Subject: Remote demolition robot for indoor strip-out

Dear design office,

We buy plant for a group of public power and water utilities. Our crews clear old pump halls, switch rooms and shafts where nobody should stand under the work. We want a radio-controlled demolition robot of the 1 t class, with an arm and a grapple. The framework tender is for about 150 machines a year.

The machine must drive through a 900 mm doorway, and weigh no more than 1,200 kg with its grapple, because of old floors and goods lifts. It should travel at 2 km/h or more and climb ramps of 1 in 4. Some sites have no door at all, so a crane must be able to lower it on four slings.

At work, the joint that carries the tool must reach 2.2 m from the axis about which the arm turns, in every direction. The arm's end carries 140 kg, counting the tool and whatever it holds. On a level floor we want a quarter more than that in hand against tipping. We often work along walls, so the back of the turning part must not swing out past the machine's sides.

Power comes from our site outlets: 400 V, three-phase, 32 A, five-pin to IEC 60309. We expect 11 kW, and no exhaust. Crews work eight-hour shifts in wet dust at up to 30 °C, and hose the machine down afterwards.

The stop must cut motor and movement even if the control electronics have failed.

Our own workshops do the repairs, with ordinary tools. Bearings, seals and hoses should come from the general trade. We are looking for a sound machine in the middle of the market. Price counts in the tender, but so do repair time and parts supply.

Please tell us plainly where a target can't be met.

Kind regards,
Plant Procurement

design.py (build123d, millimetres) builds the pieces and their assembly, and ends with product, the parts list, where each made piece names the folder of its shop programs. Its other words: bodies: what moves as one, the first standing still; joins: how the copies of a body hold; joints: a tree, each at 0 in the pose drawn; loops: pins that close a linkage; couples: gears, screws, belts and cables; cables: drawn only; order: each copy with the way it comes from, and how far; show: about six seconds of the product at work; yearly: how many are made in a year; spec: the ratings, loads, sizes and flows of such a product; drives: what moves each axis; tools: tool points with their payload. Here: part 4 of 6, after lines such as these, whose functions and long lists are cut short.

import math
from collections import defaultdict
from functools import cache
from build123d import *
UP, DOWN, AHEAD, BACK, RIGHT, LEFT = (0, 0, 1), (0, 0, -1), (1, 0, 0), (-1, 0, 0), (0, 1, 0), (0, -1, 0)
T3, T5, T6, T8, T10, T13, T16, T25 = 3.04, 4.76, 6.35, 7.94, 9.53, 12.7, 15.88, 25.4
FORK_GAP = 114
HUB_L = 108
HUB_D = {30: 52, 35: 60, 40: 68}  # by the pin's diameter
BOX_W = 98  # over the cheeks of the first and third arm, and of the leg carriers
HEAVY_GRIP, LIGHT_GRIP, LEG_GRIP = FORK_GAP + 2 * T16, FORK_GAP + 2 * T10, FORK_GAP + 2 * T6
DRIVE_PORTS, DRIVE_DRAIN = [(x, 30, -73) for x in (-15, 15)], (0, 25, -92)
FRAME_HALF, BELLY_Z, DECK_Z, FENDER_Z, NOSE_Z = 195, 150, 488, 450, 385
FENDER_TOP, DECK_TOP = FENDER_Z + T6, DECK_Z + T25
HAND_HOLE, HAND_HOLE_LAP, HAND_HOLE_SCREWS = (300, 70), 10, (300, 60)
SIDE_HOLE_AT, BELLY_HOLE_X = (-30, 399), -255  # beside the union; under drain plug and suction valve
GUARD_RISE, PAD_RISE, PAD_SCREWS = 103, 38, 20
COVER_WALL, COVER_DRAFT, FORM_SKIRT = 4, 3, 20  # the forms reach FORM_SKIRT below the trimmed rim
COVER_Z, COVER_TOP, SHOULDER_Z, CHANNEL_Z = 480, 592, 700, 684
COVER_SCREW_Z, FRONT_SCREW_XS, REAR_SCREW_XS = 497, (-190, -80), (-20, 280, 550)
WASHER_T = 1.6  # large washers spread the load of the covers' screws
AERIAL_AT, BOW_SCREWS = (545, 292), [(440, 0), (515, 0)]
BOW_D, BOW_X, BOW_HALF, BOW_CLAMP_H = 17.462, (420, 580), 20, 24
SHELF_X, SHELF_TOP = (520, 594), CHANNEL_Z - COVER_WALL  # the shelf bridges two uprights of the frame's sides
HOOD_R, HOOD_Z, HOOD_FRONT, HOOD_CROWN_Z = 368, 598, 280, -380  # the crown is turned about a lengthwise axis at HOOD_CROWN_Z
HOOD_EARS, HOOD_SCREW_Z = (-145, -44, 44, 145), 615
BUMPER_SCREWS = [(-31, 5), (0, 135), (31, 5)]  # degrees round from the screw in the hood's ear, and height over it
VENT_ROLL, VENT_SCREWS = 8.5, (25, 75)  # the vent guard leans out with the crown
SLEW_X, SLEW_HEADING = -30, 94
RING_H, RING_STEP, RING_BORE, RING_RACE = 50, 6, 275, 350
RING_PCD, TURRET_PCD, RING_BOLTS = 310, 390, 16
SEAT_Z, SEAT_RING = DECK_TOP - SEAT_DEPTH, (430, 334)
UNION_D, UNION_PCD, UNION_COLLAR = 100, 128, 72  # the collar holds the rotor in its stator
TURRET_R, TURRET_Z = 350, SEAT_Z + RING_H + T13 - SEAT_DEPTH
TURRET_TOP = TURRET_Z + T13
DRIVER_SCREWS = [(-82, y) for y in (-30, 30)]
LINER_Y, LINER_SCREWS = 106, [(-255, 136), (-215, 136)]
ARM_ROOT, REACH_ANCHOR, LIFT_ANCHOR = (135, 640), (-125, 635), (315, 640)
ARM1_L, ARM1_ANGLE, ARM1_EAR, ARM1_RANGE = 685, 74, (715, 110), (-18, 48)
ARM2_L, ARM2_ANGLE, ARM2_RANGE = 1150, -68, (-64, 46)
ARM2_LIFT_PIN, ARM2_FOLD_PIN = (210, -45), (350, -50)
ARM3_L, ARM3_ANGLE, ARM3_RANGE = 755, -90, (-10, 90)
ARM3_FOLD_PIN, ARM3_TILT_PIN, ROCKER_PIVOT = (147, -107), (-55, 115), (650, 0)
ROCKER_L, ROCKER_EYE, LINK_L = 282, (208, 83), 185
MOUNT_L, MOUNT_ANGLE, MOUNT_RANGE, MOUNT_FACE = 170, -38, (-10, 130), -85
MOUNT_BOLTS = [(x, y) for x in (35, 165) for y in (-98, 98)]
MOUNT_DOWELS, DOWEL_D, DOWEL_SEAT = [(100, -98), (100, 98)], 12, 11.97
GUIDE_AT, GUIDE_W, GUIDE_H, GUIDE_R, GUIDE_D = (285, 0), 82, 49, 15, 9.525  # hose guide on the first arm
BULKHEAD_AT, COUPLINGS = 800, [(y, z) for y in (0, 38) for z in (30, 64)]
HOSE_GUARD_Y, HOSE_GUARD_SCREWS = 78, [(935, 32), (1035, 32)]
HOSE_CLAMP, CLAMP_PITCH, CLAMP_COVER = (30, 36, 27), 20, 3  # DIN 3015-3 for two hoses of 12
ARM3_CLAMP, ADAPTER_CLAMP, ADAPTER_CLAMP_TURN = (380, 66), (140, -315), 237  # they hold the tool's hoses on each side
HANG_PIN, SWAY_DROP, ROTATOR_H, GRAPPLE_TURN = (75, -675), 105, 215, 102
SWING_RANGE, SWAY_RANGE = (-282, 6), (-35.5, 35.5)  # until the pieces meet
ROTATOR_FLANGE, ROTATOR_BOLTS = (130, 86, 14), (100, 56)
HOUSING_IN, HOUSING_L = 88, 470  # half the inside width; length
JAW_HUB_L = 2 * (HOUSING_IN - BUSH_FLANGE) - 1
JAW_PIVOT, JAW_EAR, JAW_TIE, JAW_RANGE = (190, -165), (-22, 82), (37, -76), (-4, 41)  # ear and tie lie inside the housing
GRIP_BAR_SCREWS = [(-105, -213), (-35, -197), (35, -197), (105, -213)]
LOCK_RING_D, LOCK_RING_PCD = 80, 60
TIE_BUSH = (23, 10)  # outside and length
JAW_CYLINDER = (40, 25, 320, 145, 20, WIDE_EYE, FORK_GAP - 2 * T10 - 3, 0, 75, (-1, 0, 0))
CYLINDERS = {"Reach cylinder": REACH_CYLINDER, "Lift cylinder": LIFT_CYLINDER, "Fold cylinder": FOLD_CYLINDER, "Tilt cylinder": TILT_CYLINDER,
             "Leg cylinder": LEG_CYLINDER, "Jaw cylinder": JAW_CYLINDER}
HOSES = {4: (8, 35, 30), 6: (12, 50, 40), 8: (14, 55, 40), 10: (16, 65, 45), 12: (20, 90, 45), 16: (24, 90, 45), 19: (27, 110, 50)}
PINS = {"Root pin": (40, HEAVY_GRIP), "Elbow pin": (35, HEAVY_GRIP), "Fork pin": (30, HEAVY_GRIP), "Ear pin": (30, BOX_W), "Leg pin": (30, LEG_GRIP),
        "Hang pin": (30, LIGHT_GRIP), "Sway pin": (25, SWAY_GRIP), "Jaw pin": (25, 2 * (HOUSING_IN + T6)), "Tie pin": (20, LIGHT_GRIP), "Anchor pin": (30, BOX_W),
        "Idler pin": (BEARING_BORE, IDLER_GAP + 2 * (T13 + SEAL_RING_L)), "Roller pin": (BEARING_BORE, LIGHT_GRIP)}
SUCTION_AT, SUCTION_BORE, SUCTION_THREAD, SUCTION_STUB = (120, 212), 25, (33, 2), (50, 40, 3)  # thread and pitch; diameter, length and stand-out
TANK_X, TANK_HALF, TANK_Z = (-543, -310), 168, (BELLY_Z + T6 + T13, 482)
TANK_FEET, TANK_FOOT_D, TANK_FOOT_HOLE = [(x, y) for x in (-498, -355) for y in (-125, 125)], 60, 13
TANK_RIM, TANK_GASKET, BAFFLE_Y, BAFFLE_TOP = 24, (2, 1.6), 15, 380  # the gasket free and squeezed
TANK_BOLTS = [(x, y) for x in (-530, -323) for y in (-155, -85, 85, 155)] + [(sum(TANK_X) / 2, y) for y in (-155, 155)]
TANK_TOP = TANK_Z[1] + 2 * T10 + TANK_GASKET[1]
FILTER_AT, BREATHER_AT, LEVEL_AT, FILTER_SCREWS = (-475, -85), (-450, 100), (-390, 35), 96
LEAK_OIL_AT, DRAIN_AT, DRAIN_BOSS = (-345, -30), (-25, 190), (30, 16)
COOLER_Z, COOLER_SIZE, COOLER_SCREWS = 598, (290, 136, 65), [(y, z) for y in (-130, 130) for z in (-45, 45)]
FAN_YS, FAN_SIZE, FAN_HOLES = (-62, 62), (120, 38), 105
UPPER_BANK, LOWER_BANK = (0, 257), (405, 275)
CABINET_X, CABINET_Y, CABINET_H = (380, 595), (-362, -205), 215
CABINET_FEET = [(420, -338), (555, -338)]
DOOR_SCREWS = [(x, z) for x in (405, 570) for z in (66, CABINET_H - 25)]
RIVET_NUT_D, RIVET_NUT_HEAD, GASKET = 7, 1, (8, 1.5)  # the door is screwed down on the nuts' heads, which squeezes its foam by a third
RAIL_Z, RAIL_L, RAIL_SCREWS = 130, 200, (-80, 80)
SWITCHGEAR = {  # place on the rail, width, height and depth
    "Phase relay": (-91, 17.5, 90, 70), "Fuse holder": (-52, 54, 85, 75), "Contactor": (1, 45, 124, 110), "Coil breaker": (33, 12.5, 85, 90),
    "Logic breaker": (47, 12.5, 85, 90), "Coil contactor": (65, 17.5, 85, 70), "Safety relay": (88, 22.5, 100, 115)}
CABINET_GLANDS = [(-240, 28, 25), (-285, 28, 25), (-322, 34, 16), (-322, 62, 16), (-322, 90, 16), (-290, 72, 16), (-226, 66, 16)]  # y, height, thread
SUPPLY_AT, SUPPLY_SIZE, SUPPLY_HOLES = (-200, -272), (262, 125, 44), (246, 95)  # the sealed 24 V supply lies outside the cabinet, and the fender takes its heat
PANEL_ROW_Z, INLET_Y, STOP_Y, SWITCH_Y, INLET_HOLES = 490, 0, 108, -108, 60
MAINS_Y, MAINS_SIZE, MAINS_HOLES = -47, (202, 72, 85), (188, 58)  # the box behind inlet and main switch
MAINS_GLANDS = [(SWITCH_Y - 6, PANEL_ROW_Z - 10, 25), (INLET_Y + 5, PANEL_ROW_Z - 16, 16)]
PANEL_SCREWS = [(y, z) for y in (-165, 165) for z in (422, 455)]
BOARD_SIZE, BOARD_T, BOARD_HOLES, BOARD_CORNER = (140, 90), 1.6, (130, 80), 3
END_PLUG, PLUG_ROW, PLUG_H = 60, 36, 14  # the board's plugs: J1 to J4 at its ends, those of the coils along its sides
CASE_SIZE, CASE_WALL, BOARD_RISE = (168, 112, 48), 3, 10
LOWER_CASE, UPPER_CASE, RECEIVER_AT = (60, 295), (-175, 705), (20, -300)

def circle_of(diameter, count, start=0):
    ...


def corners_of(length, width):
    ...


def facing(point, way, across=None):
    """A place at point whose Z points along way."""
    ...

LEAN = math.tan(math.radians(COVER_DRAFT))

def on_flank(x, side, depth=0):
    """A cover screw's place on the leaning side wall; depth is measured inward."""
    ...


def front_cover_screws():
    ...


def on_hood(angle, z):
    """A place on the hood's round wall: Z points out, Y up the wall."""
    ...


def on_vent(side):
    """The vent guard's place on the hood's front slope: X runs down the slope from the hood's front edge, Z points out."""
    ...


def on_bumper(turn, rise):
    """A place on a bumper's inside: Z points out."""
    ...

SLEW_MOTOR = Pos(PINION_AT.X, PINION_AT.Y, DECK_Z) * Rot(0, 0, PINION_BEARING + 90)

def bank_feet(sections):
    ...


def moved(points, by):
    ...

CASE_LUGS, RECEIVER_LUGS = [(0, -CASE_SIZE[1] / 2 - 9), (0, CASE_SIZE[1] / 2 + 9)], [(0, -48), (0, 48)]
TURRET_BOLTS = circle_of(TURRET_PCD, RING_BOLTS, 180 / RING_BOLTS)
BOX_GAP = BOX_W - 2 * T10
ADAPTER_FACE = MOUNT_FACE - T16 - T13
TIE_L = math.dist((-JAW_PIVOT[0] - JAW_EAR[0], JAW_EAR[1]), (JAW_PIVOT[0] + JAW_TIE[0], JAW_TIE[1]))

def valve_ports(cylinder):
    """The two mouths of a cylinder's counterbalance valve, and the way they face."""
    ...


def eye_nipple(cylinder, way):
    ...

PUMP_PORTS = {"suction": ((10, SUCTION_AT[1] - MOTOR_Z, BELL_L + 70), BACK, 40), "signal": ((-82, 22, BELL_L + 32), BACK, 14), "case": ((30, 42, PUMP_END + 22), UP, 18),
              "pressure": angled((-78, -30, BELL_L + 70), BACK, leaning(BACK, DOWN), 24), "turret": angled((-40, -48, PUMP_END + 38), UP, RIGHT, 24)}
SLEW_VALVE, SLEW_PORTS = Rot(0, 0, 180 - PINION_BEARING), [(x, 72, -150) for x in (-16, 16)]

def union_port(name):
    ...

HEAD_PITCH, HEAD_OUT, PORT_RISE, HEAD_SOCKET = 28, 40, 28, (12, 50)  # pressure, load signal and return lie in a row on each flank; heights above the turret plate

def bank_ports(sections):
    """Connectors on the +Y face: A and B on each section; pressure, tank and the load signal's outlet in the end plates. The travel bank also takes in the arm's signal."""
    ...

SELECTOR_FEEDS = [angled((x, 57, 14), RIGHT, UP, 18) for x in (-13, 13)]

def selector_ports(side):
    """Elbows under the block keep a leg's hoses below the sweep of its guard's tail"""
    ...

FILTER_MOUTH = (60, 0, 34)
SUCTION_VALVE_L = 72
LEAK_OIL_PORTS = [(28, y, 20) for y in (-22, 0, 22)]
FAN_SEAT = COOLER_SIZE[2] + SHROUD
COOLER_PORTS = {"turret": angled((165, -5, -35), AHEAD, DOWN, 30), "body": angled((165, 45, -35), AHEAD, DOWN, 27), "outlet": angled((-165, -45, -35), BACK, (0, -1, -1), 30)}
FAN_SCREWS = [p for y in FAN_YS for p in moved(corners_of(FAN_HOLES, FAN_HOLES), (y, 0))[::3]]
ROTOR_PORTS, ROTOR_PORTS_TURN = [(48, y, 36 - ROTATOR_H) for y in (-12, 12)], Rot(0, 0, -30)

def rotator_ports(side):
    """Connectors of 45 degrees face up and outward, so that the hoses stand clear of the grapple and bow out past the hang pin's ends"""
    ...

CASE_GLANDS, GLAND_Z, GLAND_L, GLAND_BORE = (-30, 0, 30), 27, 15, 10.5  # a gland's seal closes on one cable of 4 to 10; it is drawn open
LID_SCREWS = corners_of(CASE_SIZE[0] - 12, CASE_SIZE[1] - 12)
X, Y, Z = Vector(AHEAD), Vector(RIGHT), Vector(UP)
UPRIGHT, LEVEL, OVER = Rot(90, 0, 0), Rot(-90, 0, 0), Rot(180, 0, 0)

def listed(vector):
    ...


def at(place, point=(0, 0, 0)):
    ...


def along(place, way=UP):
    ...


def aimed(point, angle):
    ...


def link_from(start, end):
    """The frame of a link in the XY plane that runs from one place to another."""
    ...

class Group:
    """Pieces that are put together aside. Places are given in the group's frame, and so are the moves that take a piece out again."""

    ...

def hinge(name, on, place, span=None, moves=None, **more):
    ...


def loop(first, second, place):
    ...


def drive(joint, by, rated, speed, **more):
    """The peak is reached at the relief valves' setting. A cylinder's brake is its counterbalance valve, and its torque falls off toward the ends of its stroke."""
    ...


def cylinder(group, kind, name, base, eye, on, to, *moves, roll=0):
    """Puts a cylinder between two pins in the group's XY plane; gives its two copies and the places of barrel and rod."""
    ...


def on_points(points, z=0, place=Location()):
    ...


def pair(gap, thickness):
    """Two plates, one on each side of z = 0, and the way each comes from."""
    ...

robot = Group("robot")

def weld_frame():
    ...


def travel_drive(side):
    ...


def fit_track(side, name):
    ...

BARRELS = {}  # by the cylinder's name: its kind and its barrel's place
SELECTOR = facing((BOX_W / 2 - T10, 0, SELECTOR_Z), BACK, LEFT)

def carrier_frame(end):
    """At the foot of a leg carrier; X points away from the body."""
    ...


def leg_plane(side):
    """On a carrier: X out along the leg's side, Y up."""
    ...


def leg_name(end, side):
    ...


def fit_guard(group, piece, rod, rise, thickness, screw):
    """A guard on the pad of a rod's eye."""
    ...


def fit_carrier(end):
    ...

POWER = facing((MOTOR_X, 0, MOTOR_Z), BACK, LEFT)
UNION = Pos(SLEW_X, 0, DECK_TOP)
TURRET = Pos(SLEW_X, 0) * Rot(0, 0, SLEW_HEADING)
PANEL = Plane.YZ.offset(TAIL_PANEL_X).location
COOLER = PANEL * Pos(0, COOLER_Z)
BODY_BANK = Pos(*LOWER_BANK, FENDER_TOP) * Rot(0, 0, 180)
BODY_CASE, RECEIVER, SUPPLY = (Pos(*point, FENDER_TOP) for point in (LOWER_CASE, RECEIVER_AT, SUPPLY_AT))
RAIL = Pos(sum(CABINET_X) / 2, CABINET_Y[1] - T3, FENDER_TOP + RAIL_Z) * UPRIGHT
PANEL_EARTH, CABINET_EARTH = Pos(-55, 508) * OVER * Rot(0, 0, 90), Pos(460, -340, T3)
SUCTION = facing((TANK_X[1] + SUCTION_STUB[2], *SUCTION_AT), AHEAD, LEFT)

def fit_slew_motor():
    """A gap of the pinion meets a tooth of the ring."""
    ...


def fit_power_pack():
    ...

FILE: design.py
def fit_tank():
    tank = Group("oil tank")
    shells = [tank.put("Tank shell")]
    shells.append(tank.put("Tank shell", Pos(sum(TANK_X), 0) * Rot(0, 0, 180), Y * 40, weld=shells))
    front = tank.put("Tank front", Plane.YZ.offset(TANK_X[0]).location, X * -40, weld=shells)
    baffle = tank.put("Tank baffle", Pos(0, BAFFLE_Y) * UPRIGHT, Z * 320, weld=[front, shells[1]])
    back = tank.put("Tank back", Plane.YZ.offset(TANK_X[1] - T3).location, X * 40, weld=[*shells, baffle])
    stub = SUCTION * Pos(0, 0, -SUCTION_STUB[1])
    tank.put("Suction stub", stub, X * 60, weld=[back])
    drain = Plane.YZ.offset(TANK_X[1]).location * Pos(*DRAIN_AT)
    tank.put("Drain boss", drain, X * 40, weld=[back])
    for x, y in TANK_FEET:
        tank.put("Tank foot", Pos(x, y, TANK_Z[0] - T13), Z * -30, weld=[shells[y > 0]])
    tank.put("Tank flange", Pos(0, 0, TANK_Z[1]), Z * 40, weld=[*shells, front, back])
    tank.fit("Drain plug", [drain * Pos(0, 0, DRAIN_BOSS[1])], 30)
    tank.put("Suction strainer", stub * OVER, X * -20, Y * -30, Z * 330)
    tank.put("Tank gasket", Pos(0, 0, TANK_Z[1] + T10), Z * 20)
    tank.put("Tank lid", Pos(0, 0, TANK_TOP - T10), Z * 40)
    tank.fit("Cap screw M6x20", on_points(TANK_BOLTS, TANK_TOP), 30)
    tank.fit("Leak oil manifold", [Pos(*LEAK_OIL_AT, TANK_TOP)], 40)
    tank.put("Return filter", Pos(*FILTER_AT, TANK_TOP), Z * 220)
    tank.fit("Cap screw M8x20", on_points(moved(circle_of(FILTER_SCREWS, 2, 90), FILTER_AT), TANK_TOP + 10))
    tank.fit("Tank breather", [Pos(*BREATHER_AT, TANK_TOP)], 70)
    tank.fit("Oil sensor", [Pos(*LEVEL_AT, TANK_TOP)], 220)
    robot.take(tank, Z * 420)
    robot.fit("Button screw M10x16", [facing((*point, BELLY_Z), DOWN) for point in TANK_FEET], 30)
    robot.fit("Suction valve", [SUCTION], 40, then=[Y * -SUCTION_AT[0], X * 1000])


def fit_board_case(name, body, place, *moves, spare=()):
    """spare: the glands that take no cable."""
    case = Group(name, body, place)
    shell = case.put("Board case")
    for k in spare:
        case.put("Gland plug", facing((CASE_SIZE[0] / 2 + GLAND_L, CASE_GLANDS[k], GLAND_Z), AHEAD), X * 20, press=[shell])
    case.put("Valve driver board", Pos(0, 0, BOARD_RISE), Z * 60)
    case.fit("Cap screw M3x8", on_points(corners_of(*BOARD_HOLES), BOARD_RISE + BOARD_T))
    case.put("Board case lid", Pos(0, 0, CASE_SIZE[2]), Z * 30)
    case.fit("Cap screw M4x12", on_points(LID_SCREWS, CASE_SIZE[2] + CASE_WALL), 20)
    robot.take(case, *moves)
    robot.fit("Cap screw M4x8", on_points(CASE_LUGS, CASE_WALL, place), 60, body)


def fit_cabinet():
    box = Group("cabinet", frame=Pos(0, 0, FENDER_TOP))
    shell = box.put("Cabinet shell")
    floor = box.put("Cabinet floor", Location(), Y * -200, weld=[shell])
    box.earth(floor, CABINET_EARTH)
    roof = box.put("Cabinet roof", Pos(sum(CABINET_X), 0, CABINET_H) * Rot(0, 180, 0), Y * -200, weld=[shell])
    front = Pos(0, CABINET_Y[0]) * UPRIGHT
    for x, z in DOOR_SCREWS:
        box.put("Rivet nut", front * Pos(x, z), Y * -30, crimp=[roof if z > CABINET_H / 2 else floor])
    for y, z, thread in CABINET_GLANDS:
        box.fit(f"Cable gland M{thread}", [facing((CABINET_X[0], y, z), BACK)], 30)
        box.put(f"Gland nut M{thread}", facing((CABINET_X[0] + T3, y, z), AHEAD), X * 40, Z * (RAIL_Z - z), Y * -200)
    seat = box.frame.inverse() * RAIL
    rail = box.put("Top-hat rail", seat, Y * -200)
    box.fit("Button screw M5x12", on_points([(x, 0) for x in RAIL_SCREWS], 1, seat), 200)
    box.fit("Lock nut M5", on_points([(x, 0) for x in RAIL_SCREWS], T3, seat * OVER), 20)
    for piece, (x, *_) in SWITCHGEAR.items():
        aside = {"Phase relay": X * 15, "Contactor": Z * -12}.get(piece, Z * -3)  # past the glands' nuts, under the roof's lip
        box.put(piece, seat * Pos(x, 0), Y * -20, aside, Y * -180, snap=[rail])
    robot.take(box, Z * 150)
    robot.fit("Button screw M6x10", on_points(CABINET_FEET, FENDER_TOP + T3), 95, then=[Y * -150])
    door = Group("cabinet door", frame=box.frame * front * Pos(0, 0, RIVET_NUT_HEAD))
    door.put("Door gasket", Pos(0, 0, -GASKET[1]), Z * -20, glue=[door.put("Cabinet door")])
    robot.take(door, Y * -5, Z * 250)
    robot.fit("Button screw M5x16", on_points(DOOR_SCREWS, T3, door.frame), 30)


def fit_tail_panel():
    panel = Group("tail panel", frame=PANEL)
    wall = panel.put("Tail panel")
    panel.earth(wall, PANEL_EARTH)
    cooler = Pos(0, COOLER_Z)
    panel.put("Oil cooler", cooler, Z * -200)
    panel.fit("Button screw M6x12", on_points(COOLER_SCREWS, T5, cooler), 30)
    panel.fit("Fan", [cooler * Pos(y, 0, -FAN_SEAT) * OVER for y in FAN_YS], 100)
    panel.fit("Cap screw M4x45", [place * OVER for place in on_points(FAN_SCREWS, -FAN_SEAT - FAN_SIZE[1], cooler)], 100)
    inlet = Pos(INLET_Y, PANEL_ROW_Z)
    panel.fit("Mains inlet", [inlet * Pos(0, 0, T5)], 80)
    panel.fit("Button screw M5x12", on_points(corners_of(INLET_HOLES, INLET_HOLES), T5 + 6, inlet))
    panel.fit("Stop button", [Pos(STOP_Y, PANEL_ROW_Z, T5)], 80)
    panel.fit("Stop button nut", [Pos(STOP_Y, PANEL_ROW_Z) * OVER], 200)
    panel.fit("Main switch handle", [Pos(SWITCH_Y, PANEL_ROW_Z, T5)])
    panel.put("Main switch", Pos(SWITCH_Y, PANEL_ROW_Z, T5), Z * -200)
    box = Group("mains box", frame=PANEL)
    box.put("Mains box", Pos(MAINS_Y, PANEL_ROW_Z))
    for y, z, thread in MAINS_GLANDS:
        box.fit(f"Cable gland M{thread}", [Pos(y, z, -MAINS_SIZE[2]) * OVER], 30)
        box.fit(f"Gland nut M{thread}", [Pos(y, z, CASE_WALL - MAINS_SIZE[2])], 100)
    panel.take(box, Z * -100)
    panel.fit("Button screw M5x12", on_points(corners_of(*MAINS_HOLES), T5, Pos(MAINS_Y, PANEL_ROW_Z)), 30)
    robot.take(panel, X * 220)
    robot.fit("Button screw M8x16", on_points(PANEL_SCREWS, T5, PANEL), 30)


def fit_bank(piece, sections, place, screw, body):
    robot.put(piece, place, Z * 150, body=body)
    robot.fit(screw, on_points(bank_feet(sections), 14, place), 130, body)


def fit_covers():
    """Both come off with arm and hood in place: the front one forward, the rear one back and up."""
    rear = Group("rear cover")
    rear.put("Rear cover")
    rear.fit("Aerial", [Pos(*AERIAL_AT, SHOULDER_Z)], 40)
    rear.fit("Aerial nut", [Pos(*AERIAL_AT, SHOULDER_Z - COVER_WALL) * OVER], 40)
    robot.take(rear, X * 32, Vector(30, 0, 120), Vector(300, 0, 150))
    bow = Group("cable bow", frame=Pos(0, 0, SHELF_TOP + T6))
    foot = bow.put("Bow foot", Pos(0, 0, -T6))
    rod = bow.put("Cable bow", Pos(0, 0, BOW_D / 2), Z * 60, weld=[foot])
    for x, y in BOW_SCREWS:
        bow.put("Bow clamp", Plane.YZ.offset(x - T25 / 2).location * Pos(y, 0), Z * 60, weld=[foot, rod])
    robot.take(bow, Z * 60)
    robot.fit("Button screw M10x40", on_points(BOW_SCREWS, BOW_CLAMP_H, bow.frame), 70)
    robot.put("Front cover", Location(), X * -750)
    seats = [*front_cover_screws(), *[on_flank(x, side) for side in (-1, 1) for x in REAR_SCREW_XS]]
    robot.fit("Cover washer", seats, 25)
    robot.fit("Button screw M6x12", [seat * Pos(0, 0, WASHER_T) for seat in seats], 25)

def fit_hand_hole_covers():
    sides = [facing((SIDE_HOLE_AT[0], side * FRAME_HALF, SIDE_HOLE_AT[1]), (0, side, 0), AHEAD) for side in (-1, 1)]
    for place in (*sides, facing((BELLY_HOLE_X, 0, BELLY_Z), DOWN, RIGHT)):
        robot.fit("Hand hole cover", [place], 30)
        robot.fit("Button screw M6x12", on_points(corners_of(*HAND_HOLE_SCREWS), T5, place), 25)


# ---------------------------------------------------------------- turret
PLANE = TURRET * UPRIGHT  # of the arm: X out, Y up, Z along the pins
TURRET_BANKS = {side: TURRET * Pos(UPPER_BANK[0], side * UPPER_BANK[1], TURRET_TOP) * Rot(0, 0, 90 + 90 * side) for side in (-1, 1)}
TURRET_CASE = PLANE * Pos(*UPPER_CASE, LINER_Y + T5)
UNION_HEAD = TURRET * Pos(0, 0, DECK_TOP)


def fit_slew_ring():
    robot.step([robot.add("Union stator", UNION), robot.add("Union rotor", UNION_HEAD, "turret")], Z * 150)
    robot.fit("Cap screw M8x25", on_points(circle_of(UNION_PCD, 4), 12, UNION), 120)
    seat = Pos(SLEW_X, 0, SEAT_Z)
    robot.step([robot.add("Slew ring inner", seat), robot.add("Slew ring outer", TURRET * Pos(0, 0, SEAT_Z), "turret")], Z * 150)
    robot.fit("Cap screw M12x50", on_points(circle_of(RING_PCD, RING_BOLTS), RING_H - RING_STEP - 13, seat), 80)
    hinge("slew", "frame", UNION, moves="turret")


def fit_turret():
    turret = Group("turret weldment", "turret", TURRET)
    base = turret.put("Turret plate", Pos(0, 0, TURRET_Z))
    turret.put("Seat ring", Pos(0, 0, TURRET_Z) * OVER, Z * -40, weld=[base])
    cheeks = [turret.put("Turret cheek", UPRIGHT * place, Z * 60, weld=[base]) for place, _ in pair(FORK_GAP, T16)]
    for name, piece, point, angle in (("root", "Root pin", ARM_ROOT, 180), ("reach base", "Fork pin", REACH_ANCHOR, 0), ("lift base", "Fork pin", LIFT_ANCHOR, 180)):
        turret.stop(name, piece, UPRIGHT * aimed(point, angle), cheeks[0], "Turret pin stop")
    for angle in HOOD_EARS:
        turret.put("Hood ear", Rot(0, 0, angle) * UPRIGHT * Pos(0, 0, -T13 / 2), Z * 60, weld=[base])
    robot.take(turret, Z * 200)
    top = TURRET * Pos(0, 0, TURRET_TOP)
    robot.fit("Cap screw M12x45", on_points(TURRET_BOLTS, 0, top), 120, "turret")
    robot.put("Union driver", top, along(TURRET, (-80, 0, 0)), Z * 150, body="turret")
    robot.fit("Cap screw M8x20", on_points(DRIVER_SCREWS, T10, top), 120, "turret")


def fit_turret_valves():
    top = TURRET * Pos(0, 0, TURRET_TOP)
    for side, liner in ((1, "Left slot liner"), (-1, "Right slot liner")):
        robot.fit(liner, [TURRET], 150, "turret")
        robot.fit("Button screw M8x16", on_points([(x, side * y) for x, y in LINER_SCREWS], T5, top), 30, "turret")
    fit_board_case("turret board case", "turret", TURRET_CASE, Z * 250, spare=[0])
    for place in TURRET_BANKS.values():
        fit_bank("Arm valve bank", 3, place, "Cap screw M8x25", "turret")


def fit_hood():
    hood = Group("hood", "turret", TURRET)
    hood.put("Hood")
    bolted = []
    for angle in HOOD_EARS:
        if abs(angle) > 90:
            hood.fit("Hood bumper", [on_hood(angle, HOOD_SCREW_Z)], 150)
            for turn, rise in BUMPER_SCREWS:  # the hood's wall leans, and so falls away behind the bumper's corners
                gap = (1 + (HOOD_SCREW_Z + rise - HOOD_Z) * LEAN) * (1 - math.cos(math.radians(turn)))
                bolted.append((on_hood(angle, HOOD_SCREW_Z) * on_bumper(turn, rise), gap))
    for side, guard in ((1, "Left vent guard"), (-1, "Right vent guard")):
        hood.fit(guard, [on_vent(side)], 200)
        bolted += [(on_vent(side) * Pos(-x, 0), 0) for x in VENT_SCREWS]
    hood.fit("Button screw M6x16", [place * Pos(0, 0, T3) for place, _ in bolted], 30)
    hood.fit("Lock nut M6", [place * OVER * Pos(0, 0, COVER_WALL + gap) for place, gap in bolted], 30)
    robot.take(hood, Z * 115, along(TURRET, (-700, 0, 340)))
    robot.fit("Cover washer", [TURRET * on_hood(a, HOOD_SCREW_Z) for a in HOOD_EARS if abs(a) < 90], 25, "turret")
    robot.fit("Button screw M6x16", [TURRET * on_hood(a, HOOD_SCREW_Z) * Pos(0, 0, T3 if abs(a) > 90 else WASHER_T) for a in HOOD_EARS], 25, "turret")


# ---------------------------------------------------------------- arm; links in the arm's plane
def meeting(first, reach, second, back):
    """The place that is reach from first and back from second, to the left of the line between them."""
    span = (second.position - first.position).length
    return link_from(first, second) * Rot(0, 0, math.degrees(math.acos((reach**2 + span**2 - back**2) / (2 * reach * span)))) * Pos(reach, 0)


ARM1 = Pos(*ARM_ROOT) * Rot(0, 0, ARM1_ANGLE)
ARM2 = ARM1 * Pos(ARM1_L, 0) * Rot(0, 0, ARM2_ANGLE)
ARM3 = ARM2 * Pos(ARM2_L, 0) * Rot(0, 0, ARM3_ANGLE)
MOUNT = ARM3 * Pos(ARM3_L, 0) * Rot(0, 0, MOUNT_ANGLE)
KNUCKLE = meeting(ARM3 * Pos(*ROCKER_PIVOT), ROCKER_L, MOUNT * Pos(MOUNT_L, 0), LINK_L)
ROCKER, LINK = link_from(ARM3 * Pos(*ROCKER_PIVOT), KNUCKLE), link_from(KNUCKLE, MOUNT * Pos(MOUNT_L, 0))
HANG = Pos(at(MOUNT, HANG_PIN))
ROTATOR = PLANE * HANG * Pos(0, -SWAY_DROP) * LEVEL
GRAPPLE = ROTATOR * Rot(0, 0, GRAPPLE_TURN) * Pos(0, 0, -ROTATOR_H)
BRACKETS = {side: facing((BULKHEAD_AT - side * T6 / 2, 0, side * FORK_GAP / 2), (side, 0, 0), RIGHT) for side in (-1, 1)}


def box_arm(name, link, cheek, strips, hubs):
    """Two cheeks, the strips between them, and hubs that are welded through both."""
    arm = Group(name, name, PLANE * link)
    (right, way), (left, _) = pair(BOX_GAP, T10)
    cheeks = [arm.put(cheek, left)]
    welded = [arm.put(piece, place, way, weld=cheeks) for piece, place in strips]
    cheeks.append(arm.put(cheek, right, way, weld=welded))
    for piece, point, pin in hubs:
        arm.bushes(arm.put(piece, Pos(*point, -HUB_L / 2), Z * 140, weld=cheeks), Pos(*point), pin)
    return arm, cheeks


def weld_first_arm():
    arm, cheeks = box_arm("first arm", ARM1, "First arm cheek", [("First arm front", Pos(0, -45) * LEVEL), ("First arm back", Location())],
                          [("Root hub", (0, 0), 40), ("Elbow hub", (ARM1_L, 0), 35)])
    for cheek, face in zip(cheeks, (OVER, Location())):
        arm.put("Hose guide", Pos(*GUIDE_AT) * face * Pos(0, 0, BOX_W / 2), along(face) * 40, weld=[cheek])
    arm.stop("reach eye", "Ear pin", aimed(ARM1_EAR, 270), cheeks[1])
    return arm


def weld_second_arm():
    arm = Group("second arm", "second arm", PLANE * ARM2)
    top = arm.put("Second arm top")
    floor = None
    for side, (web, way), (fork, _) in zip((1, -1), pair(FORK_GAP - 2 * T6, T6), pair(FORK_GAP, T16)):
        wall = arm.put("Second arm side", web, way, weld=[top, floor] if floor else [top])
        floor = floor or arm.put("Second arm floor", Pos(0, -6) * LEVEL, Y * -120, weld=[wall])
        rear, front = [arm.put(piece, fork, way, weld=[wall, top]) for piece in ("Rear fork plate", "Front fork plate")]
        if side > 0:
            arm.stop("first elbow", "Elbow pin", Location(), rear)
            arm.stop("lift eye", "Fork pin", aimed(ARM2_LIFT_PIN, 90), rear)
            arm.stop("fold base", "Fork pin", aimed(ARM2_FOLD_PIN, 90), rear)
            arm.stop("second elbow", "Elbow pin", aimed((ARM2_L, 0), 180), front)
        arm.put("Coupling bracket", BRACKETS[side], way, weld=[wall])
    for side, guard in ((1, "Right hose guard"), (-1, "Left hose guard")):
        seats = [Pos(BULKHEAD_AT + T6 / 2, y, side * (FORK_GAP / 2 + z)) * Rot(0, 90, 0) for y, z in COUPLINGS]
        for seat in seats:
            arm.put("Hose coupling", seat, X * 32, Z * side * 120)
        arm.fit("Coupling nut", [seat * OVER * Pos(0, 0, T6) for seat in seats], 40)
        arm.put(guard, Pos(0, 0, side * HEAVY_GRIP / 2), Z * side * 120)
        arm.fit("Button screw M8x16", [facing((*p, side * (HEAVY_GRIP / 2 + T5)), Z * side) for p in HOSE_GUARD_SCREWS], 100)
    return arm


def weld_third_arm():
    arm, cheeks = box_arm("third arm", ARM3, "Third arm cheek", [(f"Third arm {strip}", Location()) for strip in ("front", "back", "cap")],
                          [("Elbow hub", (0, 0), 35), ("Hub", ROCKER_PIVOT, 30), ("Hub", (ARM3_L, 0), 30)])
    arm.stop("fold eye", "Ear pin", aimed(ARM3_FOLD_PIN, 90), cheeks[1])
    arm.stop("tilt base", "Ear pin", aimed(ARM3_TILT_PIN, -60), cheeks[1])
    return arm


def weld_rocker():
    """The one of the pair that has the pins' stops."""
    rocker = Group("rocker with stops", "rockers", PLANE * ROCKER)
    cheek = rocker.put("Rocker", Pos(0, 0, FORK_GAP / 2))
    for name, point, angle in (("rocker pivot", (0, 0), 20), ("tilt eye", ROCKER_EYE, 270), ("knuckle", (ROCKER_L, 0), 130)):
        rocker.stop(name, "Fork pin", aimed(point, angle), cheek)
    return rocker


def weld_link():
    link = Group("tilt link", "link", PLANE * LINK)
    web = link.put("Link web", Pos(0, 0, -T13 / 2))
    for x, way in ((0, -X), (LINK_L, X)):
        link.bushes(link.put("Hub", Pos(x, 0, -HUB_L / 2), way * 60, weld=[web]), Pos(x, 0))
    return link


def weld_tool_mount():
    mount = Group("tool mount", "tool mount", PLANE * MOUNT)
    face = Pos(0, MOUNT_FACE - T16) * LEVEL
    base = mount.put("Mount plate", face)
    cheeks = [mount.put("Mount cheek", place, Y * 60, weld=[base]) for place, _ in pair(FORK_GAP, T16)]
    for name, x in (("mount pivot", 0), ("mount link", MOUNT_L)):
        mount.stop(name, "Fork pin", aimed((x, 0), 270), cheeks[0])
    for place in on_points(MOUNT_DOWELS, T16 - 28, face):
        mount.put("Dowel", place, Y * -50, press=[base])
    return mount


def fit_arm():
    arm = robot.within(PLANE, "turret")
    ear = ARM1 * Pos(*ARM1_EAR)
    arm.take(weld_first_arm(), Y * 200)
    arm.pins("root")
    arm.take(weld_second_arm(), Vector(200, 100))
    arm.pins("first elbow")
    arm.take(weld_third_arm(), X * 250)
    arm.pins("second elbow")
    arm.take(weld_link(), X * 200)
    arm.take(weld_tool_mount(), Vector(-150, -150))
    arm.pins("mount pivot", "mount link")
    arm.take(weld_rocker(), Z * 120)
    arm.put("Rocker", ROCKER * Pos(0, 0, -FORK_GAP / 2 - T16), Z * -120, body="rockers")
    arm.pins("rocker pivot", "knuckle")

    # The ends of the reach cylinder's stroke keep the lift cylinder clear of the rear cover, and the first arm's head inside the machine's sides
    hinge("first arm", "turret", PLANE * ARM1, ARM1_RANGE)
    # The lift cylinder stands on the turret, so its stroke spans this whole range only with the first arm at 22; elsewhere the controller ends it, from the two stroke sensors
    hinge("second arm", "first arm", PLANE * ARM2, ARM2_RANGE, after={"first arm": 22})
    hinge("third arm", "second arm", PLANE * ARM3, ARM3_RANGE)
    hinge("tool tilt", "third arm", PLANE * MOUNT, MOUNT_RANGE, "tool mount")
    hinge("rockers", "third arm", PLANE * ROCKER)
    hinge("link", "rockers", PLANE * KNUCKLE)
    loop("link", "tool mount", PLANE * MOUNT * Pos(MOUNT_L, 0))

    for kind, joint, (on, base), (to, eye), moves, rated, speed in (
        ("Reach", "first arm", ("turret", Pos(*REACH_ANCHOR)), ("first arm", ear), [Vector(-200, 150)], 10000, 25),
        ("Lift", "second arm", ("turret", Pos(*LIFT_ANCHOR)), ("second arm", ARM2 * Pos(*ARM2_LIFT_PIN)), [Vector(70, 0), Vector(100, -90), Z * 200], 9000, 25),
        ("Fold", "third arm", ("second arm", ARM2 * Pos(*ARM2_FOLD_PIN)), ("third arm", ARM3 * Pos(*ARM3_FOLD_PIN)), [Vector(-30, -40), Vector(0, -80), Z * 200], 6000, 35),
        ("Tilt", "tool tilt", ("third arm", ARM3 * Pos(*ARM3_TILT_PIN)), ("rockers", ROCKER * Pos(*ROCKER_EYE)), [Vector(30, -40), X * 200], 3500, 50),
    ):
        ram, barrel, rod = cylinder(arm, f"{kind} cylinder", kind.lower(), base, eye, on, to, *moves)
        arm.pins(f"{kind.lower()} base", f"{kind.lower()} eye")
        drive(joint, ram, rated, speed, **({"with": "first arm"} if kind == "Lift" else {}))
        BARRELS[kind.lower()] = CYLINDERS[f"{kind} cylinder"], PLANE * barrel
    arm.body = "tilt rod"
    fit_guard(arm, "Rod guard", rod, PAD_RISE, T3, "Button screw M8x16")


# ---------------------------------------------------------------- tool
def join_jaws():
    """Both jaws with their cylinder and tie rods."""
    jaws = Group("jaws", "grapple", GRAPPLE * UPRIGHT)
    driven, tied = Pos(*JAW_PIVOT), Rot(0, 180, 0) * Pos(*JAW_PIVOT)
    for name, pivot, pins, *moves in (("driven jaw", driven, {"jaw base": JAW_EAR, "tie": JAW_TIE}), ("tied jaw", tied, {"jaw eye": JAW_EAR}, X * -100)):
        jaw = Group(name, name, jaws.frame * pivot)
        back = jaw.put("Jaw back")
        cheeks = [jaw.put("Jaw cheek", place, way, weld=[back]) for place, way in pair(FORK_GAP, T10)]
        for pin, (x, y) in pins.items():
            jaw.stop(pin, "Tie pin", aimed((x, y), math.degrees(math.atan2(-y, -x))), cheeks[0], "Tool pin stop")
        jaw.bushes(jaw.put("Jaw hub", Pos(0, 0, -JAW_HUB_L / 2), Z * 200, weld=cheeks), Location(), PINS["Jaw pin"][0], JAW_HUB_L)
        jaws.take(jaw, *moves)
    ears, tie = [Pos(at(pivot, JAW_EAR)) for pivot in (driven, tied)], Pos(at(driven, JAW_TIE))
    rods = ("near tie rod", "far tie rod")
    for body, (place, _) in zip(rods, pair(JAW_CYLINDER[6] + 1, T10)):
        rod = Group(body, body, jaws.frame * link_from(ears[1], tie) * place)
        bar = rod.put("Tie rod")
        for x in (0, TIE_L):
            rod.put("Tie bush", Pos(x, 0, (T10 - TIE_BUSH[1]) / 2), Z * 20, press=[bar])
        jaws.take(rod, Vector(-500, 200))
    ram, barrel, piston = cylinder(jaws, "Jaw cylinder", "jaw", *ears, "driven jaw", "tied jaw", Y * 120, roll=180)
    jaws.put("Tie spacer", tie * Pos(0, 0, -JAW_CYLINDER[6] / 2), Vector(-100, -60), Y * -300, body="driven jaw")
    jaws.pins("jaw base", "jaw eye", "tie")
    jaws.fit("Grease nipple", [barrel * eye_nipple(JAW_CYLINDER, BACK)], 80, "jaw barrel")
    jaws.fit("Grease nipple", [piston * eye_nipple(JAW_CYLINDER, AHEAD)], 80, "jaw rod")
    hinge("jaws", "grapple", jaws.frame * driven * OVER, JAW_RANGE, "driven jaw")
    hinge("tied jaw", "grapple", jaws.frame * tied * OVER)
    for body in rods:
        hinge(body, "tied jaw", jaws.frame * ears[1])
        loop(body, "driven jaw", jaws.frame * tie)
    drive("jaws", ram, 1000, 40)
    BARRELS["jaw"] = JAW_CYLINDER, jaws.frame * barrel
    return jaws


def weld_pendulum():
    link = Group("pendulum link", "pendulum", PLANE * HANG)
    hub = link.put("Pendulum hub", Pos(0, 0, -HUB_L / 2))
    turns = Rot(0, 90, 0), Rot(0, -90, 0)
    cheeks = [link.put("Pendulum plate", turn * Pos(0, 0, HUB_D[30] / 2), along(turn) * 40, weld=[hub]) for turn in turns]
    link.stop("sway", "Sway pin", turns[0] * aimed((0, -SWAY_DROP), 90), cheeks[0], "Pendulum pin stop")
    link.bushes(hub, Location())
    return link


def fit_grapple():
    tool = Group("grapple", "grapple", GRAPPLE)
    top = tool.put("Grapple top", Pos(0, 0, -T13))
    for turn in (Location(), Rot(0, 0, 180)):
        tool.put("Grapple side", turn, along(turn, RIGHT) * 80, weld=[top])
    rotator = [tool.add("Rotator stator", GRAPPLE.inverse() * ROTATOR, "rotator"), tool.add("Rotator rotor", Pos(0, 0, ROTATOR_H))]
    tool.step(rotator, Z * 80)
    tool.fit("Cap screw M10x40", on_points(corners_of(*ROTATOR_BOLTS), T13, OVER), 240)
    for x, y in corners_of(*ROTATOR_BOLTS):
        tool.put("Lock nut M10", Pos(x, y, ROTATOR_FLANGE[2]), Z * 20, X * 2 * x)
    tool.take(join_jaws(), Z * -220)
    for turn in (Location(), Rot(0, 0, 180)):
        pivot = turn * facing((JAW_PIVOT[0], 0, JAW_PIVOT[1]), RIGHT, DOWN)
        tool.pin("Jaw pin", pivot)
        ring = pivot * Pos(0, 0, HOUSING_IN + T6)
        tool.fit("Pin lock ring", [ring], 30)
        tool.fit("Button screw M6x12", on_points(circle_of(LOCK_RING_PCD, 4, 45), T6, ring), 25)
        tool.put("Grip bar", turn * Pos(0, HOUSING_IN) * UPRIGHT, Z * -100)
        tool.fit("Button screw M8x16", [turn * facing((x, HOUSING_IN + T6, z), RIGHT) for x, z in GRIP_BAR_SCREWS], 30)
    tool.take(weld_pendulum(), Z * 100)
    sway = ROTATOR * Rot(0, -90, 0)
    tool.pins("sway")
    robot.take(tool, along(TURRET, (-130, 0, 0)), Z * 100, along(TURRET, (0, 500, 0)))
    robot.pins("hang")
    hinge("swing", "tool mount", PLANE * HANG, SWING_RANGE, "pendulum", holds_by="load", after={"third arm": 60, "tool tilt": 110})
    hinge("sway", "pendulum", sway, SWAY_RANGE, "rotator", holds_by="load")
    hinge("rotator", "rotator", GRAPPLE, moves="grapple")
    drive("rotator", rotator, 300, 120, brake=False)


def hose_clamps(across):
    """The clamps of the tool's hoses on one side of the arm: body and place."""
    face = Rot(90 - 90 * across, 0, 0)
    return [("third arm", PLANE * ARM3 * Pos(*ARM3_CLAMP) * face * Pos(0, 0, BOX_W / 2)),
            ("tool mount", PLANE * MOUNT * aimed(ADAPTER_CLAMP, ADAPTER_CLAMP_TURN) * face * Pos(0, 0, LIGHT_GRIP / 2))]


def fit_hose_clamps():
    for body, place in hose_clamps(1) + hose_clamps(-1):
        robot.fit("Hose clamp", [place], 40, body)
        robot.fit("Button screw M6x40", [place * Pos(0, 0, HOSE_CLAMP[2] + CLAMP_COVER)], 50, body)


def fit_adapter():
    adapter = Group("boom adapter", "tool mount", PLANE * MOUNT)
    face = Pos(0, ADAPTER_FACE) * LEVEL
    base = adapter.put("Adapter plate", face)
    cheeks = [adapter.put("Adapter cheek", place, way, weld=[base]) for place, way in pair(FORK_GAP, T10)]
    adapter.put("Adapter web", Location(), X * 150, weld=cheeks)
    adapter.stop("hang", "Hang pin", aimed(HANG_PIN, 90), cheeks[0], "Tool pin stop")
    robot.take(adapter, along(adapter.frame, LEFT) * 60)
    robot.fit("Bolt M16x30", [adapter.frame * place * OVER for place in on_points(MOUNT_BOLTS, 0, face)], 50, "tool mount")


weld_frame()
fit_track(-1, "left")
fit_track(1, "right")
fit_carrier(-1)
fit_slew_motor()
fit_tank()
fit_power_pack()
fit_tail_panel()
fit_carrier(1)
fit_slew_ring()
fit_bank("Travel valve bank", 5, BODY_BANK, "Cap screw M8x30", "frame")
robot.fit("Lock nut M8", on_points(bank_feet(5), T6, BODY_BANK * OVER), 25, then=[Y * 150])
fit_board_case("body board case", "frame", BODY_CASE, Z * 150)
robot.put("Radio receiver", RECEIVER, Z * 150)
robot.fit("Cap screw M4x8", on_points(RECEIVER_LUGS, CASE_WALL, RECEIVER))
robot.put("Power supply", SUPPLY, Y * -12, Z * 60, Y * -250)
robot.fit("Cap screw M4x8", on_points(corners_of(*SUPPLY_HOLES), CASE_WALL, SUPPLY))
fit_cabinet()
fit_turret()
fit_arm()
fit_turret_valves()
fit_hood()
fit_covers()
fit_hand_hole_covers()
fit_adapter()
fit_grapple()
fit_hose_clamps()


# ---------------------------------------------------------------- hoses and cables
CABLES, WORLD = [], Location()
BUNDLE_SWEEP, WRAP_D, WRAP_R, WRAP_PITCH, WRAP_START, WRAP_TURNS = 22, 6, 26, 32, 170, 20
HOSE_LOOPS = {  # the corners of the arm's hoses under the hood, by side and in the order of the couplings: reach from the port, and the turn up the first arm
    1: [(139, (191, 60, 731)), (188, (212, 101, 751)), (115, (185, 70, 761)), (149, (207, 104, 798))],
    -1: [(143, (211, -55, 718)), (206, (201, -107, 730)), (123, (181, -75, 742)), (169, (204, -107, 792))]}


def via(body, place, *points):
    return [(body, at(place, point)) for point in points]


def plug(body, place, mouth, way, reach):
    """A connector's mouth, and the first corner in front of it."""
    return via(body, place, mouth, Vector(mouth) + Vector(way) * reach)


def course(runs, widest, ends=0, least=0):
    """Stations (body, point, way) along the corners of runs, straight for ends at each end; each corner is rounded to widest, or as far as its neighbours allow."""
    bodies, points = zip(*[corner for run in runs for corner in run])
    ways = [(b - a).normalized() for a, b in zip(points, points[1:])]
    turns = [0, *[math.tan(math.radians(a.get_angle(b)) / 2) for a, b in zip(ways, ways[1:])], 0]
    free = [points[0] + ways[0] * ends, *points[1:-1], points[-1] - ways[-1] * ends]
    room = [(b - a).dot(way) / max(s + t, 1e-6) for a, b, way, s, t in zip(free, free[1:], ways, turns, turns[1:])]
    assert min(room) >= least, f"the hose from {points[0]} is bent to R{min(room):.0f}"
    stations = [(bodies[0], points[0], ways[0])]
    for body, point, before, after, turn, *radii in zip(bodies[1:], points[1:], ways, ways[1:], turns[1:], room, room[1:]):
        radius = min(widest, *radii)
        stations.append((body, point - before * radius * turn, before))
        if turn > 0.45:
            stations.append((body, point + (after - before).normalized() * radius * (math.hypot(1, turn) - 1), (before + after).normalized()))
        stations.append((body, point + after * radius * turn, after))
    kept = stations[:1]
    for station in stations[1:]:
        if min((station[1] - kept[-1][1]).length, (station[1] - points[-1]).length) > 3:
            kept.append(station)
    return [*kept, (bodies[-1], points[-1], ways[-1])]


def cable(diameter, stations, finish):
    CABLES.append({"d": diameter, "finish": finish, "through": [[body, [round(v, 2) for v in point], listed(way)] for body, point, way in stations]})


def lay(diameter, *runs, finish="black rubber", sweep=6, ends=0, least=0):
    """A hose or cable whose bends have a radius of sweep diameters where there is room."""
    cable(diameter, course(runs, sweep * diameter, ends, least), finish)


def hose(bore, *runs, sweep=8):
    outside, least, ends = HOSES[bore]
    lay(outside, *runs, sweep=sweep, ends=ends, least=least)


def in_body(*points):
    return via("frame", WORLD, *points)


def body_port(name, reach):
    return plug("frame", BODY_BANK, *bank_ports(5)[name][:2], reach)


def pump_port(name, reach):
    return plug("frame", POWER, *PUMP_PORTS[name][:2], reach)


def stator_port(name, reach):
    return plug("frame", UNION, *union_port(name), reach)


def cooler_port(name, reach):
    return plug("frame", COOLER, *COOLER_PORTS[name][:2], reach)


def cylinder_port(name, k, reach):
    kind, barrel = BARRELS[name]
    mouths, way = valve_ports(kind)
    return plug(f"{name} barrel", barrel, mouths[k], way, reach)[::-1]


def lay_body_hoses():
    # Suction and leak oil hoses bear no pressure: they are pushed on their nipples and clamped
    lay(38, plug("frame", SUCTION, (0, 0, SUCTION_VALVE_L), UP, 0)[:1], pump_port("suction", SUCTION_AT[0] + PUMP_PORTS["suction"][0][0])[::-1])
    leak = lambda k: plug("frame", Pos(*LEAK_OIL_AT, TANK_TOP), LEAK_OIL_PORTS[k], AHEAD, 42)[::-1]
    lay(11, pump_port("case", 73), leak(1), sweep=3.7)
    for side in (-1, 1):
        lay(8, plug("frame", travel_drive(side), DRIVE_DRAIN, RIGHT, 30), in_body((-190, side * 151, 250), (-275, side * 40 - 20, 250)), leak(1 + side), sweep=3.7)

    hose(12, pump_port("pressure", 128), in_body((236, 140, 244)), body_port("P", 88)[::-1])
    mouth, corner = stator_port("P", 148)
    hose(12, pump_port("turret", (corner[1] - at(POWER, PUMP_PORTS["turret"][0])).Z), [mouth])
    hose(19, stator_port("T", 90), in_body((161, 151, 410), (344, 113, 574)), cooler_port("turret", 91)[::-1])
    hose(16, body_port("T", 94), cooler_port("body", 82)[::-1])
    hose(19, cooler_port("outlet", 92), in_body((394, -99, 426), (128, -143, 413), (-229, -80, 398)), plug("frame", Pos(*FILTER_AT, TANK_TOP), FILTER_MOUTH, AHEAD, 123)[::-1])
    hose(4, pump_port("signal", 74), in_body((112, 158, 381), (257, 157, 403)), body_port("L", 92)[::-1])
    hose(4, stator_port("L", 86), in_body((103, 176, 417), (256, 119, 429)), body_port("L in", 79)[::-1])

    track = lambda side, k, reach: plug("frame", travel_drive(side), DRIVE_PORTS[k], RIGHT, reach)[::-1]
    hose(8, body_port("A1", 157), track(1, 0, 58))
    hose(8, body_port("B1", 128), in_body((415, 112, 420)), track(1, 1, 68))
    hose(8, body_port("A2", 375), track(-1, 1, 69), sweep=5.5)
    hose(8, body_port("B2", 148), in_body((383, -148, 521)), track(-1, 0, 69))
    slew = lambda k, reach: plug("frame", SLEW_MOTOR * SLEW_VALVE, SLEW_PORTS[k], RIGHT, reach)[::-1]
    hose(6, body_port("A3", 90), in_body((345, 90, 355), (191, 189, 392), (50, 137, 393)), slew(0, 120))
    hose(6, body_port("B3", 106), in_body((340, 97, 419), (158, 139, 403), (20, 121, 388)), slew(1, 68))
    feed = lambda end, k, reach: plug("frame", carrier_frame(end) * SELECTOR, *SELECTOR_FEEDS[k][:2], reach)[::-1]
    hose(8, body_port("A0", 93), in_body((500, 109, 414), (532, 153, 355), (593, 117, 315)), feed(1, 0, 98))
    hose(8, body_port("B0", 125), in_body((481, 112, 413), (511, 177, 324), (597, 118, 286)), feed(1, 1, 118))
    hose(8, body_port("A4", 113), in_body((299, 126, 388), (256, 176, 362), (-613, 178, 340)), feed(-1, 1, 120))
    hose(8, body_port("B4", 120), in_body((365, 150, 275), (222, 176, 346), (-631, 178, 310)), feed(-1, 0, 159))
    for k in (0, 1):
        for end in (-1, 1):
            for side in (-1, 1):
                plane = carrier_frame(end) * leg_plane(side)
                port_at = selector_ports(-side)[k if side > 0 else 1 - k]
                hose(6, plug("frame", carrier_frame(end) * SELECTOR, *port_at[:2], 90), via("frame", plane, (280, 304, 12 - 24 * k)), cylinder_port(leg_name(end, side), 1 - k, 110), sweep=6.5)


def head_port(x, rise, side, reach):
    return plug("turret", TURRET, (x, side * HEAD_OUT, TURRET_TOP + rise), (0, side, 0), reach)


def arm_port(side, name, reach):
    return plug("turret", TURRET_BANKS[side], *bank_ports(3)[name][:2], reach)


def on_turret(*points):
    return via("turret", TURRET, *points)


def lay_turret_hoses():
    """Those of the reach and lift cylinders curve past their base pins, so that the swing takes little of their length."""
    for side in (-1, 1):
        for name, bore, x in (("P", 12, side), ("T", 16, -side)):
            reach = (abs(bank_ports(3)[name][0].X) - HEAD_PITCH) * math.sqrt(2)
            hose(bore, head_port(x * HEAD_PITCH, PORT_RISE, side, 0)[:1], arm_port(side, name, reach)[::-1])
        hose(4, head_port(0, PORT_RISE, side, 111), arm_port(side, "L", 82)[::-1])
    hose(10, arm_port(1, "A2", 104), on_turret((-136, 59, 730), (-16, 64, 815)), cylinder_port("reach", 0, 66))
    hose(10, arm_port(1, "B2", 98), on_turret((-189, 57, 790)), cylinder_port("reach", 1, 70))
    hose(10, arm_port(-1, "A2", 96), on_turret((197, -86, 617), (400, -87, 715)), cylinder_port("lift", 1, 88))
    hose(10, arm_port(-1, "B2", 123), on_turret((203, -79, 639), (396, -103, 735)), cylinder_port("lift", 0, 71))


def clamped(body, place, k, before, after):
    """Straight through one of a clamp's bores, with a corner on each side."""
    length, _, height = HOSE_CLAMP
    return via(body, place, *[(x, (k - 0.5) * CLAMP_PITCH, height / 2) for x in (-before, -length / 2, length / 2, after)])

def bundle(across, row, k):
    """The corners of one of the four hoses that rise through the guide, and pass the elbow near its axis."""
    arm1, arm2 = PLANE * ARM1, PLANE * ARM2
    spread = lambda *points: [(x, y + 20 * row, across * (z + 19 * k)) for x, y, z in points]
    return via("first arm", arm1, *spread((250, -15, 62), (GUIDE_AT[0] + 70, -14, 62), (601, 30, 162))) + via("second arm", arm2, *spread((70, 38, 172), (470, -5, 122)))


def wrap_bundle(across):
    """A plastic spiral keeps the four hoses together round the elbow."""
    stations = course([bundle(across, 0.5, 0.5)], BUNDLE_SWEEP * HOSES[10][0])
    middle = Spline(*[point for _, point, _ in stations], tangents=[way for *_, way in stations])
    turns = []
    for n in range(4 * WRAP_TURNS + 1):
        share = (WRAP_START + n * WRAP_PITCH / 4) / middle.length
        ahead = middle % share
        out = ahead.cross(along(PLANE)).normalized().rotate(Axis((0, 0, 0), ahead), 90 * n)
        way = ahead.cross(out) * math.tau * WRAP_R + ahead * WRAP_PITCH
        turns.append(("first arm" if share < 0.5 else "second arm", middle @ share + out * WRAP_R, way.normalized()))
    cable(WRAP_D, turns, "black plastic")


def lay_arm_hoses():
    """Each has the slack for its joints' whole ranges. The tool's hoses are clamped between the joints; from the adapter they arch up and outward to the rotator, clear of hang pin and grapple."""
    arm2, arm3, mount = (PLANE * link for link in (ARM2, ARM3, MOUNT))
    for side in (-1, 1):
        across = -side  # along the pins
        coupling = lambda n: arm2 * Pos(BULKHEAD_AT + T6 / 2, COUPLINGS[n][0], across * (FORK_GAP / 2 + COUPLINGS[n][1]))
        on_arm, on_adapter = hose_clamps(across)
        for k, kind in enumerate("AB"):
            for row, section in enumerate((1, 0)[::side]):
                reach, turn = HOSE_LOOPS[side][2 * row + k]
                hose(10, arm_port(side, f"{kind}{section}", reach), on_turret(turn), bundle(across, row, k),
                     plug("second arm", coupling(2 * row + k), (-T6 - 24, 0, 0), BACK, 120)[::-1], sweep=BUNDLE_SWEEP)
            onward = lambda row, reach: plug("second arm", coupling(2 * row + k), (70, 0, 0), AHEAD, reach)
            if side > 0:
                hose(10, onward(0, 148 + 11 * k), via("second arm", arm2, (996 - 11 * k, -191, -194 - 18 * k), (882 - 13 * k, -179 - 5 * k, -178 - 14 * k)),
                     cylinder_port("fold", 1 - k, 92 + 6 * k), sweep=12)
            else:
                hose(10, onward(0, 133 + 14 * k), via("third arm", arm3, (277 + 6 * k, -140 - 19 * k, 168 + 12 * k)), cylinder_port("tilt", k, 148), sweep=12)
            wide, bore = across * (100 + 15 * k), k if across > 0 else 1 - k
            hose(6, onward(1, 60), via("second arm", arm2, (1010, 42, wide)), via("third arm", arm3, (-58, 105, wide), (170, 145 + 11 * k, across * (72 + 10 * k))),
                 clamped(*on_arm, bore, 60, 45), via("third arm", arm3, (590, 58 + 20 * k, across * 112)), via("tool mount", mount, (170 + 5 * k, -25, across * (178 + 16 * k))),
                 clamped(*on_adapter, bore, 124 + 8 * k, 45), via("rotator", ROTATOR, (255 - 20 * k, side * 145, 200 - 15 * k)),
                 plug("rotator", ROTATOR, *rotator_ports(side)[k][:2], 265 - 20 * k)[::-1], sweep=14)
    for k, mouth in enumerate(ROTOR_PORTS):
        hose(6, plug("grapple", GRAPPLE * Pos(0, 0, ROTATOR_H) * ROTOR_PORTS_TURN, mouth, AHEAD, 215 + 3 * k), via("grapple", GRAPPLE, (266 + 10 * k, -80 + 32 * k, -16)),
             cylinder_port("jaw", k, 108))


def gland(body, case, end, k, reach, to=None):
    """From the board's plug out through one of its case's glands; the plug lies straight behind the gland, or at to."""
    y = CASE_GLANDS[k]
    x_plug, y_plug = to or (end * END_PLUG, y)
    turn = min(abs(x_plug) + 20, END_PLUG + 8)
    return via(body, case, (x_plug, y_plug, BOARD_RISE + PLUG_H), *[(end * x, y, GLAND_Z) for x in (turn, CASE_SIZE[0] / 2 + GLAND_L + reach)])


def cabinet_gland(k, outside, inside):
    """Straight through one of the cabinet's glands, with a corner on each side."""
    y, z, _ = CABINET_GLANDS[k]
    return in_body(*[(CABINET_X[0] + x, y, FENDER_TOP + z) for x in (-outside, -25, 11, inside)])


def terminal(piece, end, reach, pole=0, back=0):
    """A wire's way into the top (1) or bottom (-1) of a device on the rail; back counts from its shoulder."""
    x, width, height, depth = SWITCHGEAR[piece]
    return plug("frame", RAIL, (x + pole * width / 3, end * height / 2, depth - 33 - back), (0, end, 0), reach)


def lay_cabinet_wires():
    grey = "grey rubber"
    for pole in (-1, 0, 1):
        lay(4, terminal("Fuse holder", 1, 34, pole, 9 + 5 * pole), terminal("Contactor", 1, 15, pole, 9 + 5 * pole)[::-1], sweep=3.5)
        lay(3, terminal("Fuse holder", 1, 18, pole, 26 + 6 * pole), terminal("Phase relay", 1, 15, 0, 26 + 6 * pole)[::-1], sweep=3.4)
    lay(3, terminal("Coil breaker", 1, 16), terminal("Coil contactor", 1, 16)[::-1], finish=grey, sweep=4)
    lay(3, terminal("Logic breaker", 1, 24), terminal("Safety relay", 1, 16)[::-1], finish=grey, sweep=4)
    lay(3, terminal("Safety relay", 1, 16, back=60), terminal("Coil contactor", 1, 24, back=15)[::-1], finish=grey, sweep=3.6)
    lay(4, terminal("Safety relay", 1, 27, back=40), terminal("Contactor", 1, 15, 1, 35)[::-1], finish=grey, sweep=3.5)
    lay(3, terminal("Contactor", 1, 14, -1, 68), in_body((430, -212, 662)), terminal("Phase relay", 1, 30)[::-1], finish=grey, sweep=3.4)
    lay(3, terminal("Coil contactor", -1, 24, back=25), terminal("Safety relay", -1, 16, back=70)[::-1], finish=grey, sweep=3.6)
    lay(3, terminal("Coil breaker", -1, 14, back=45), terminal("Logic breaker", -1, 14, back=25)[::-1], finish=grey, sweep=3.6)
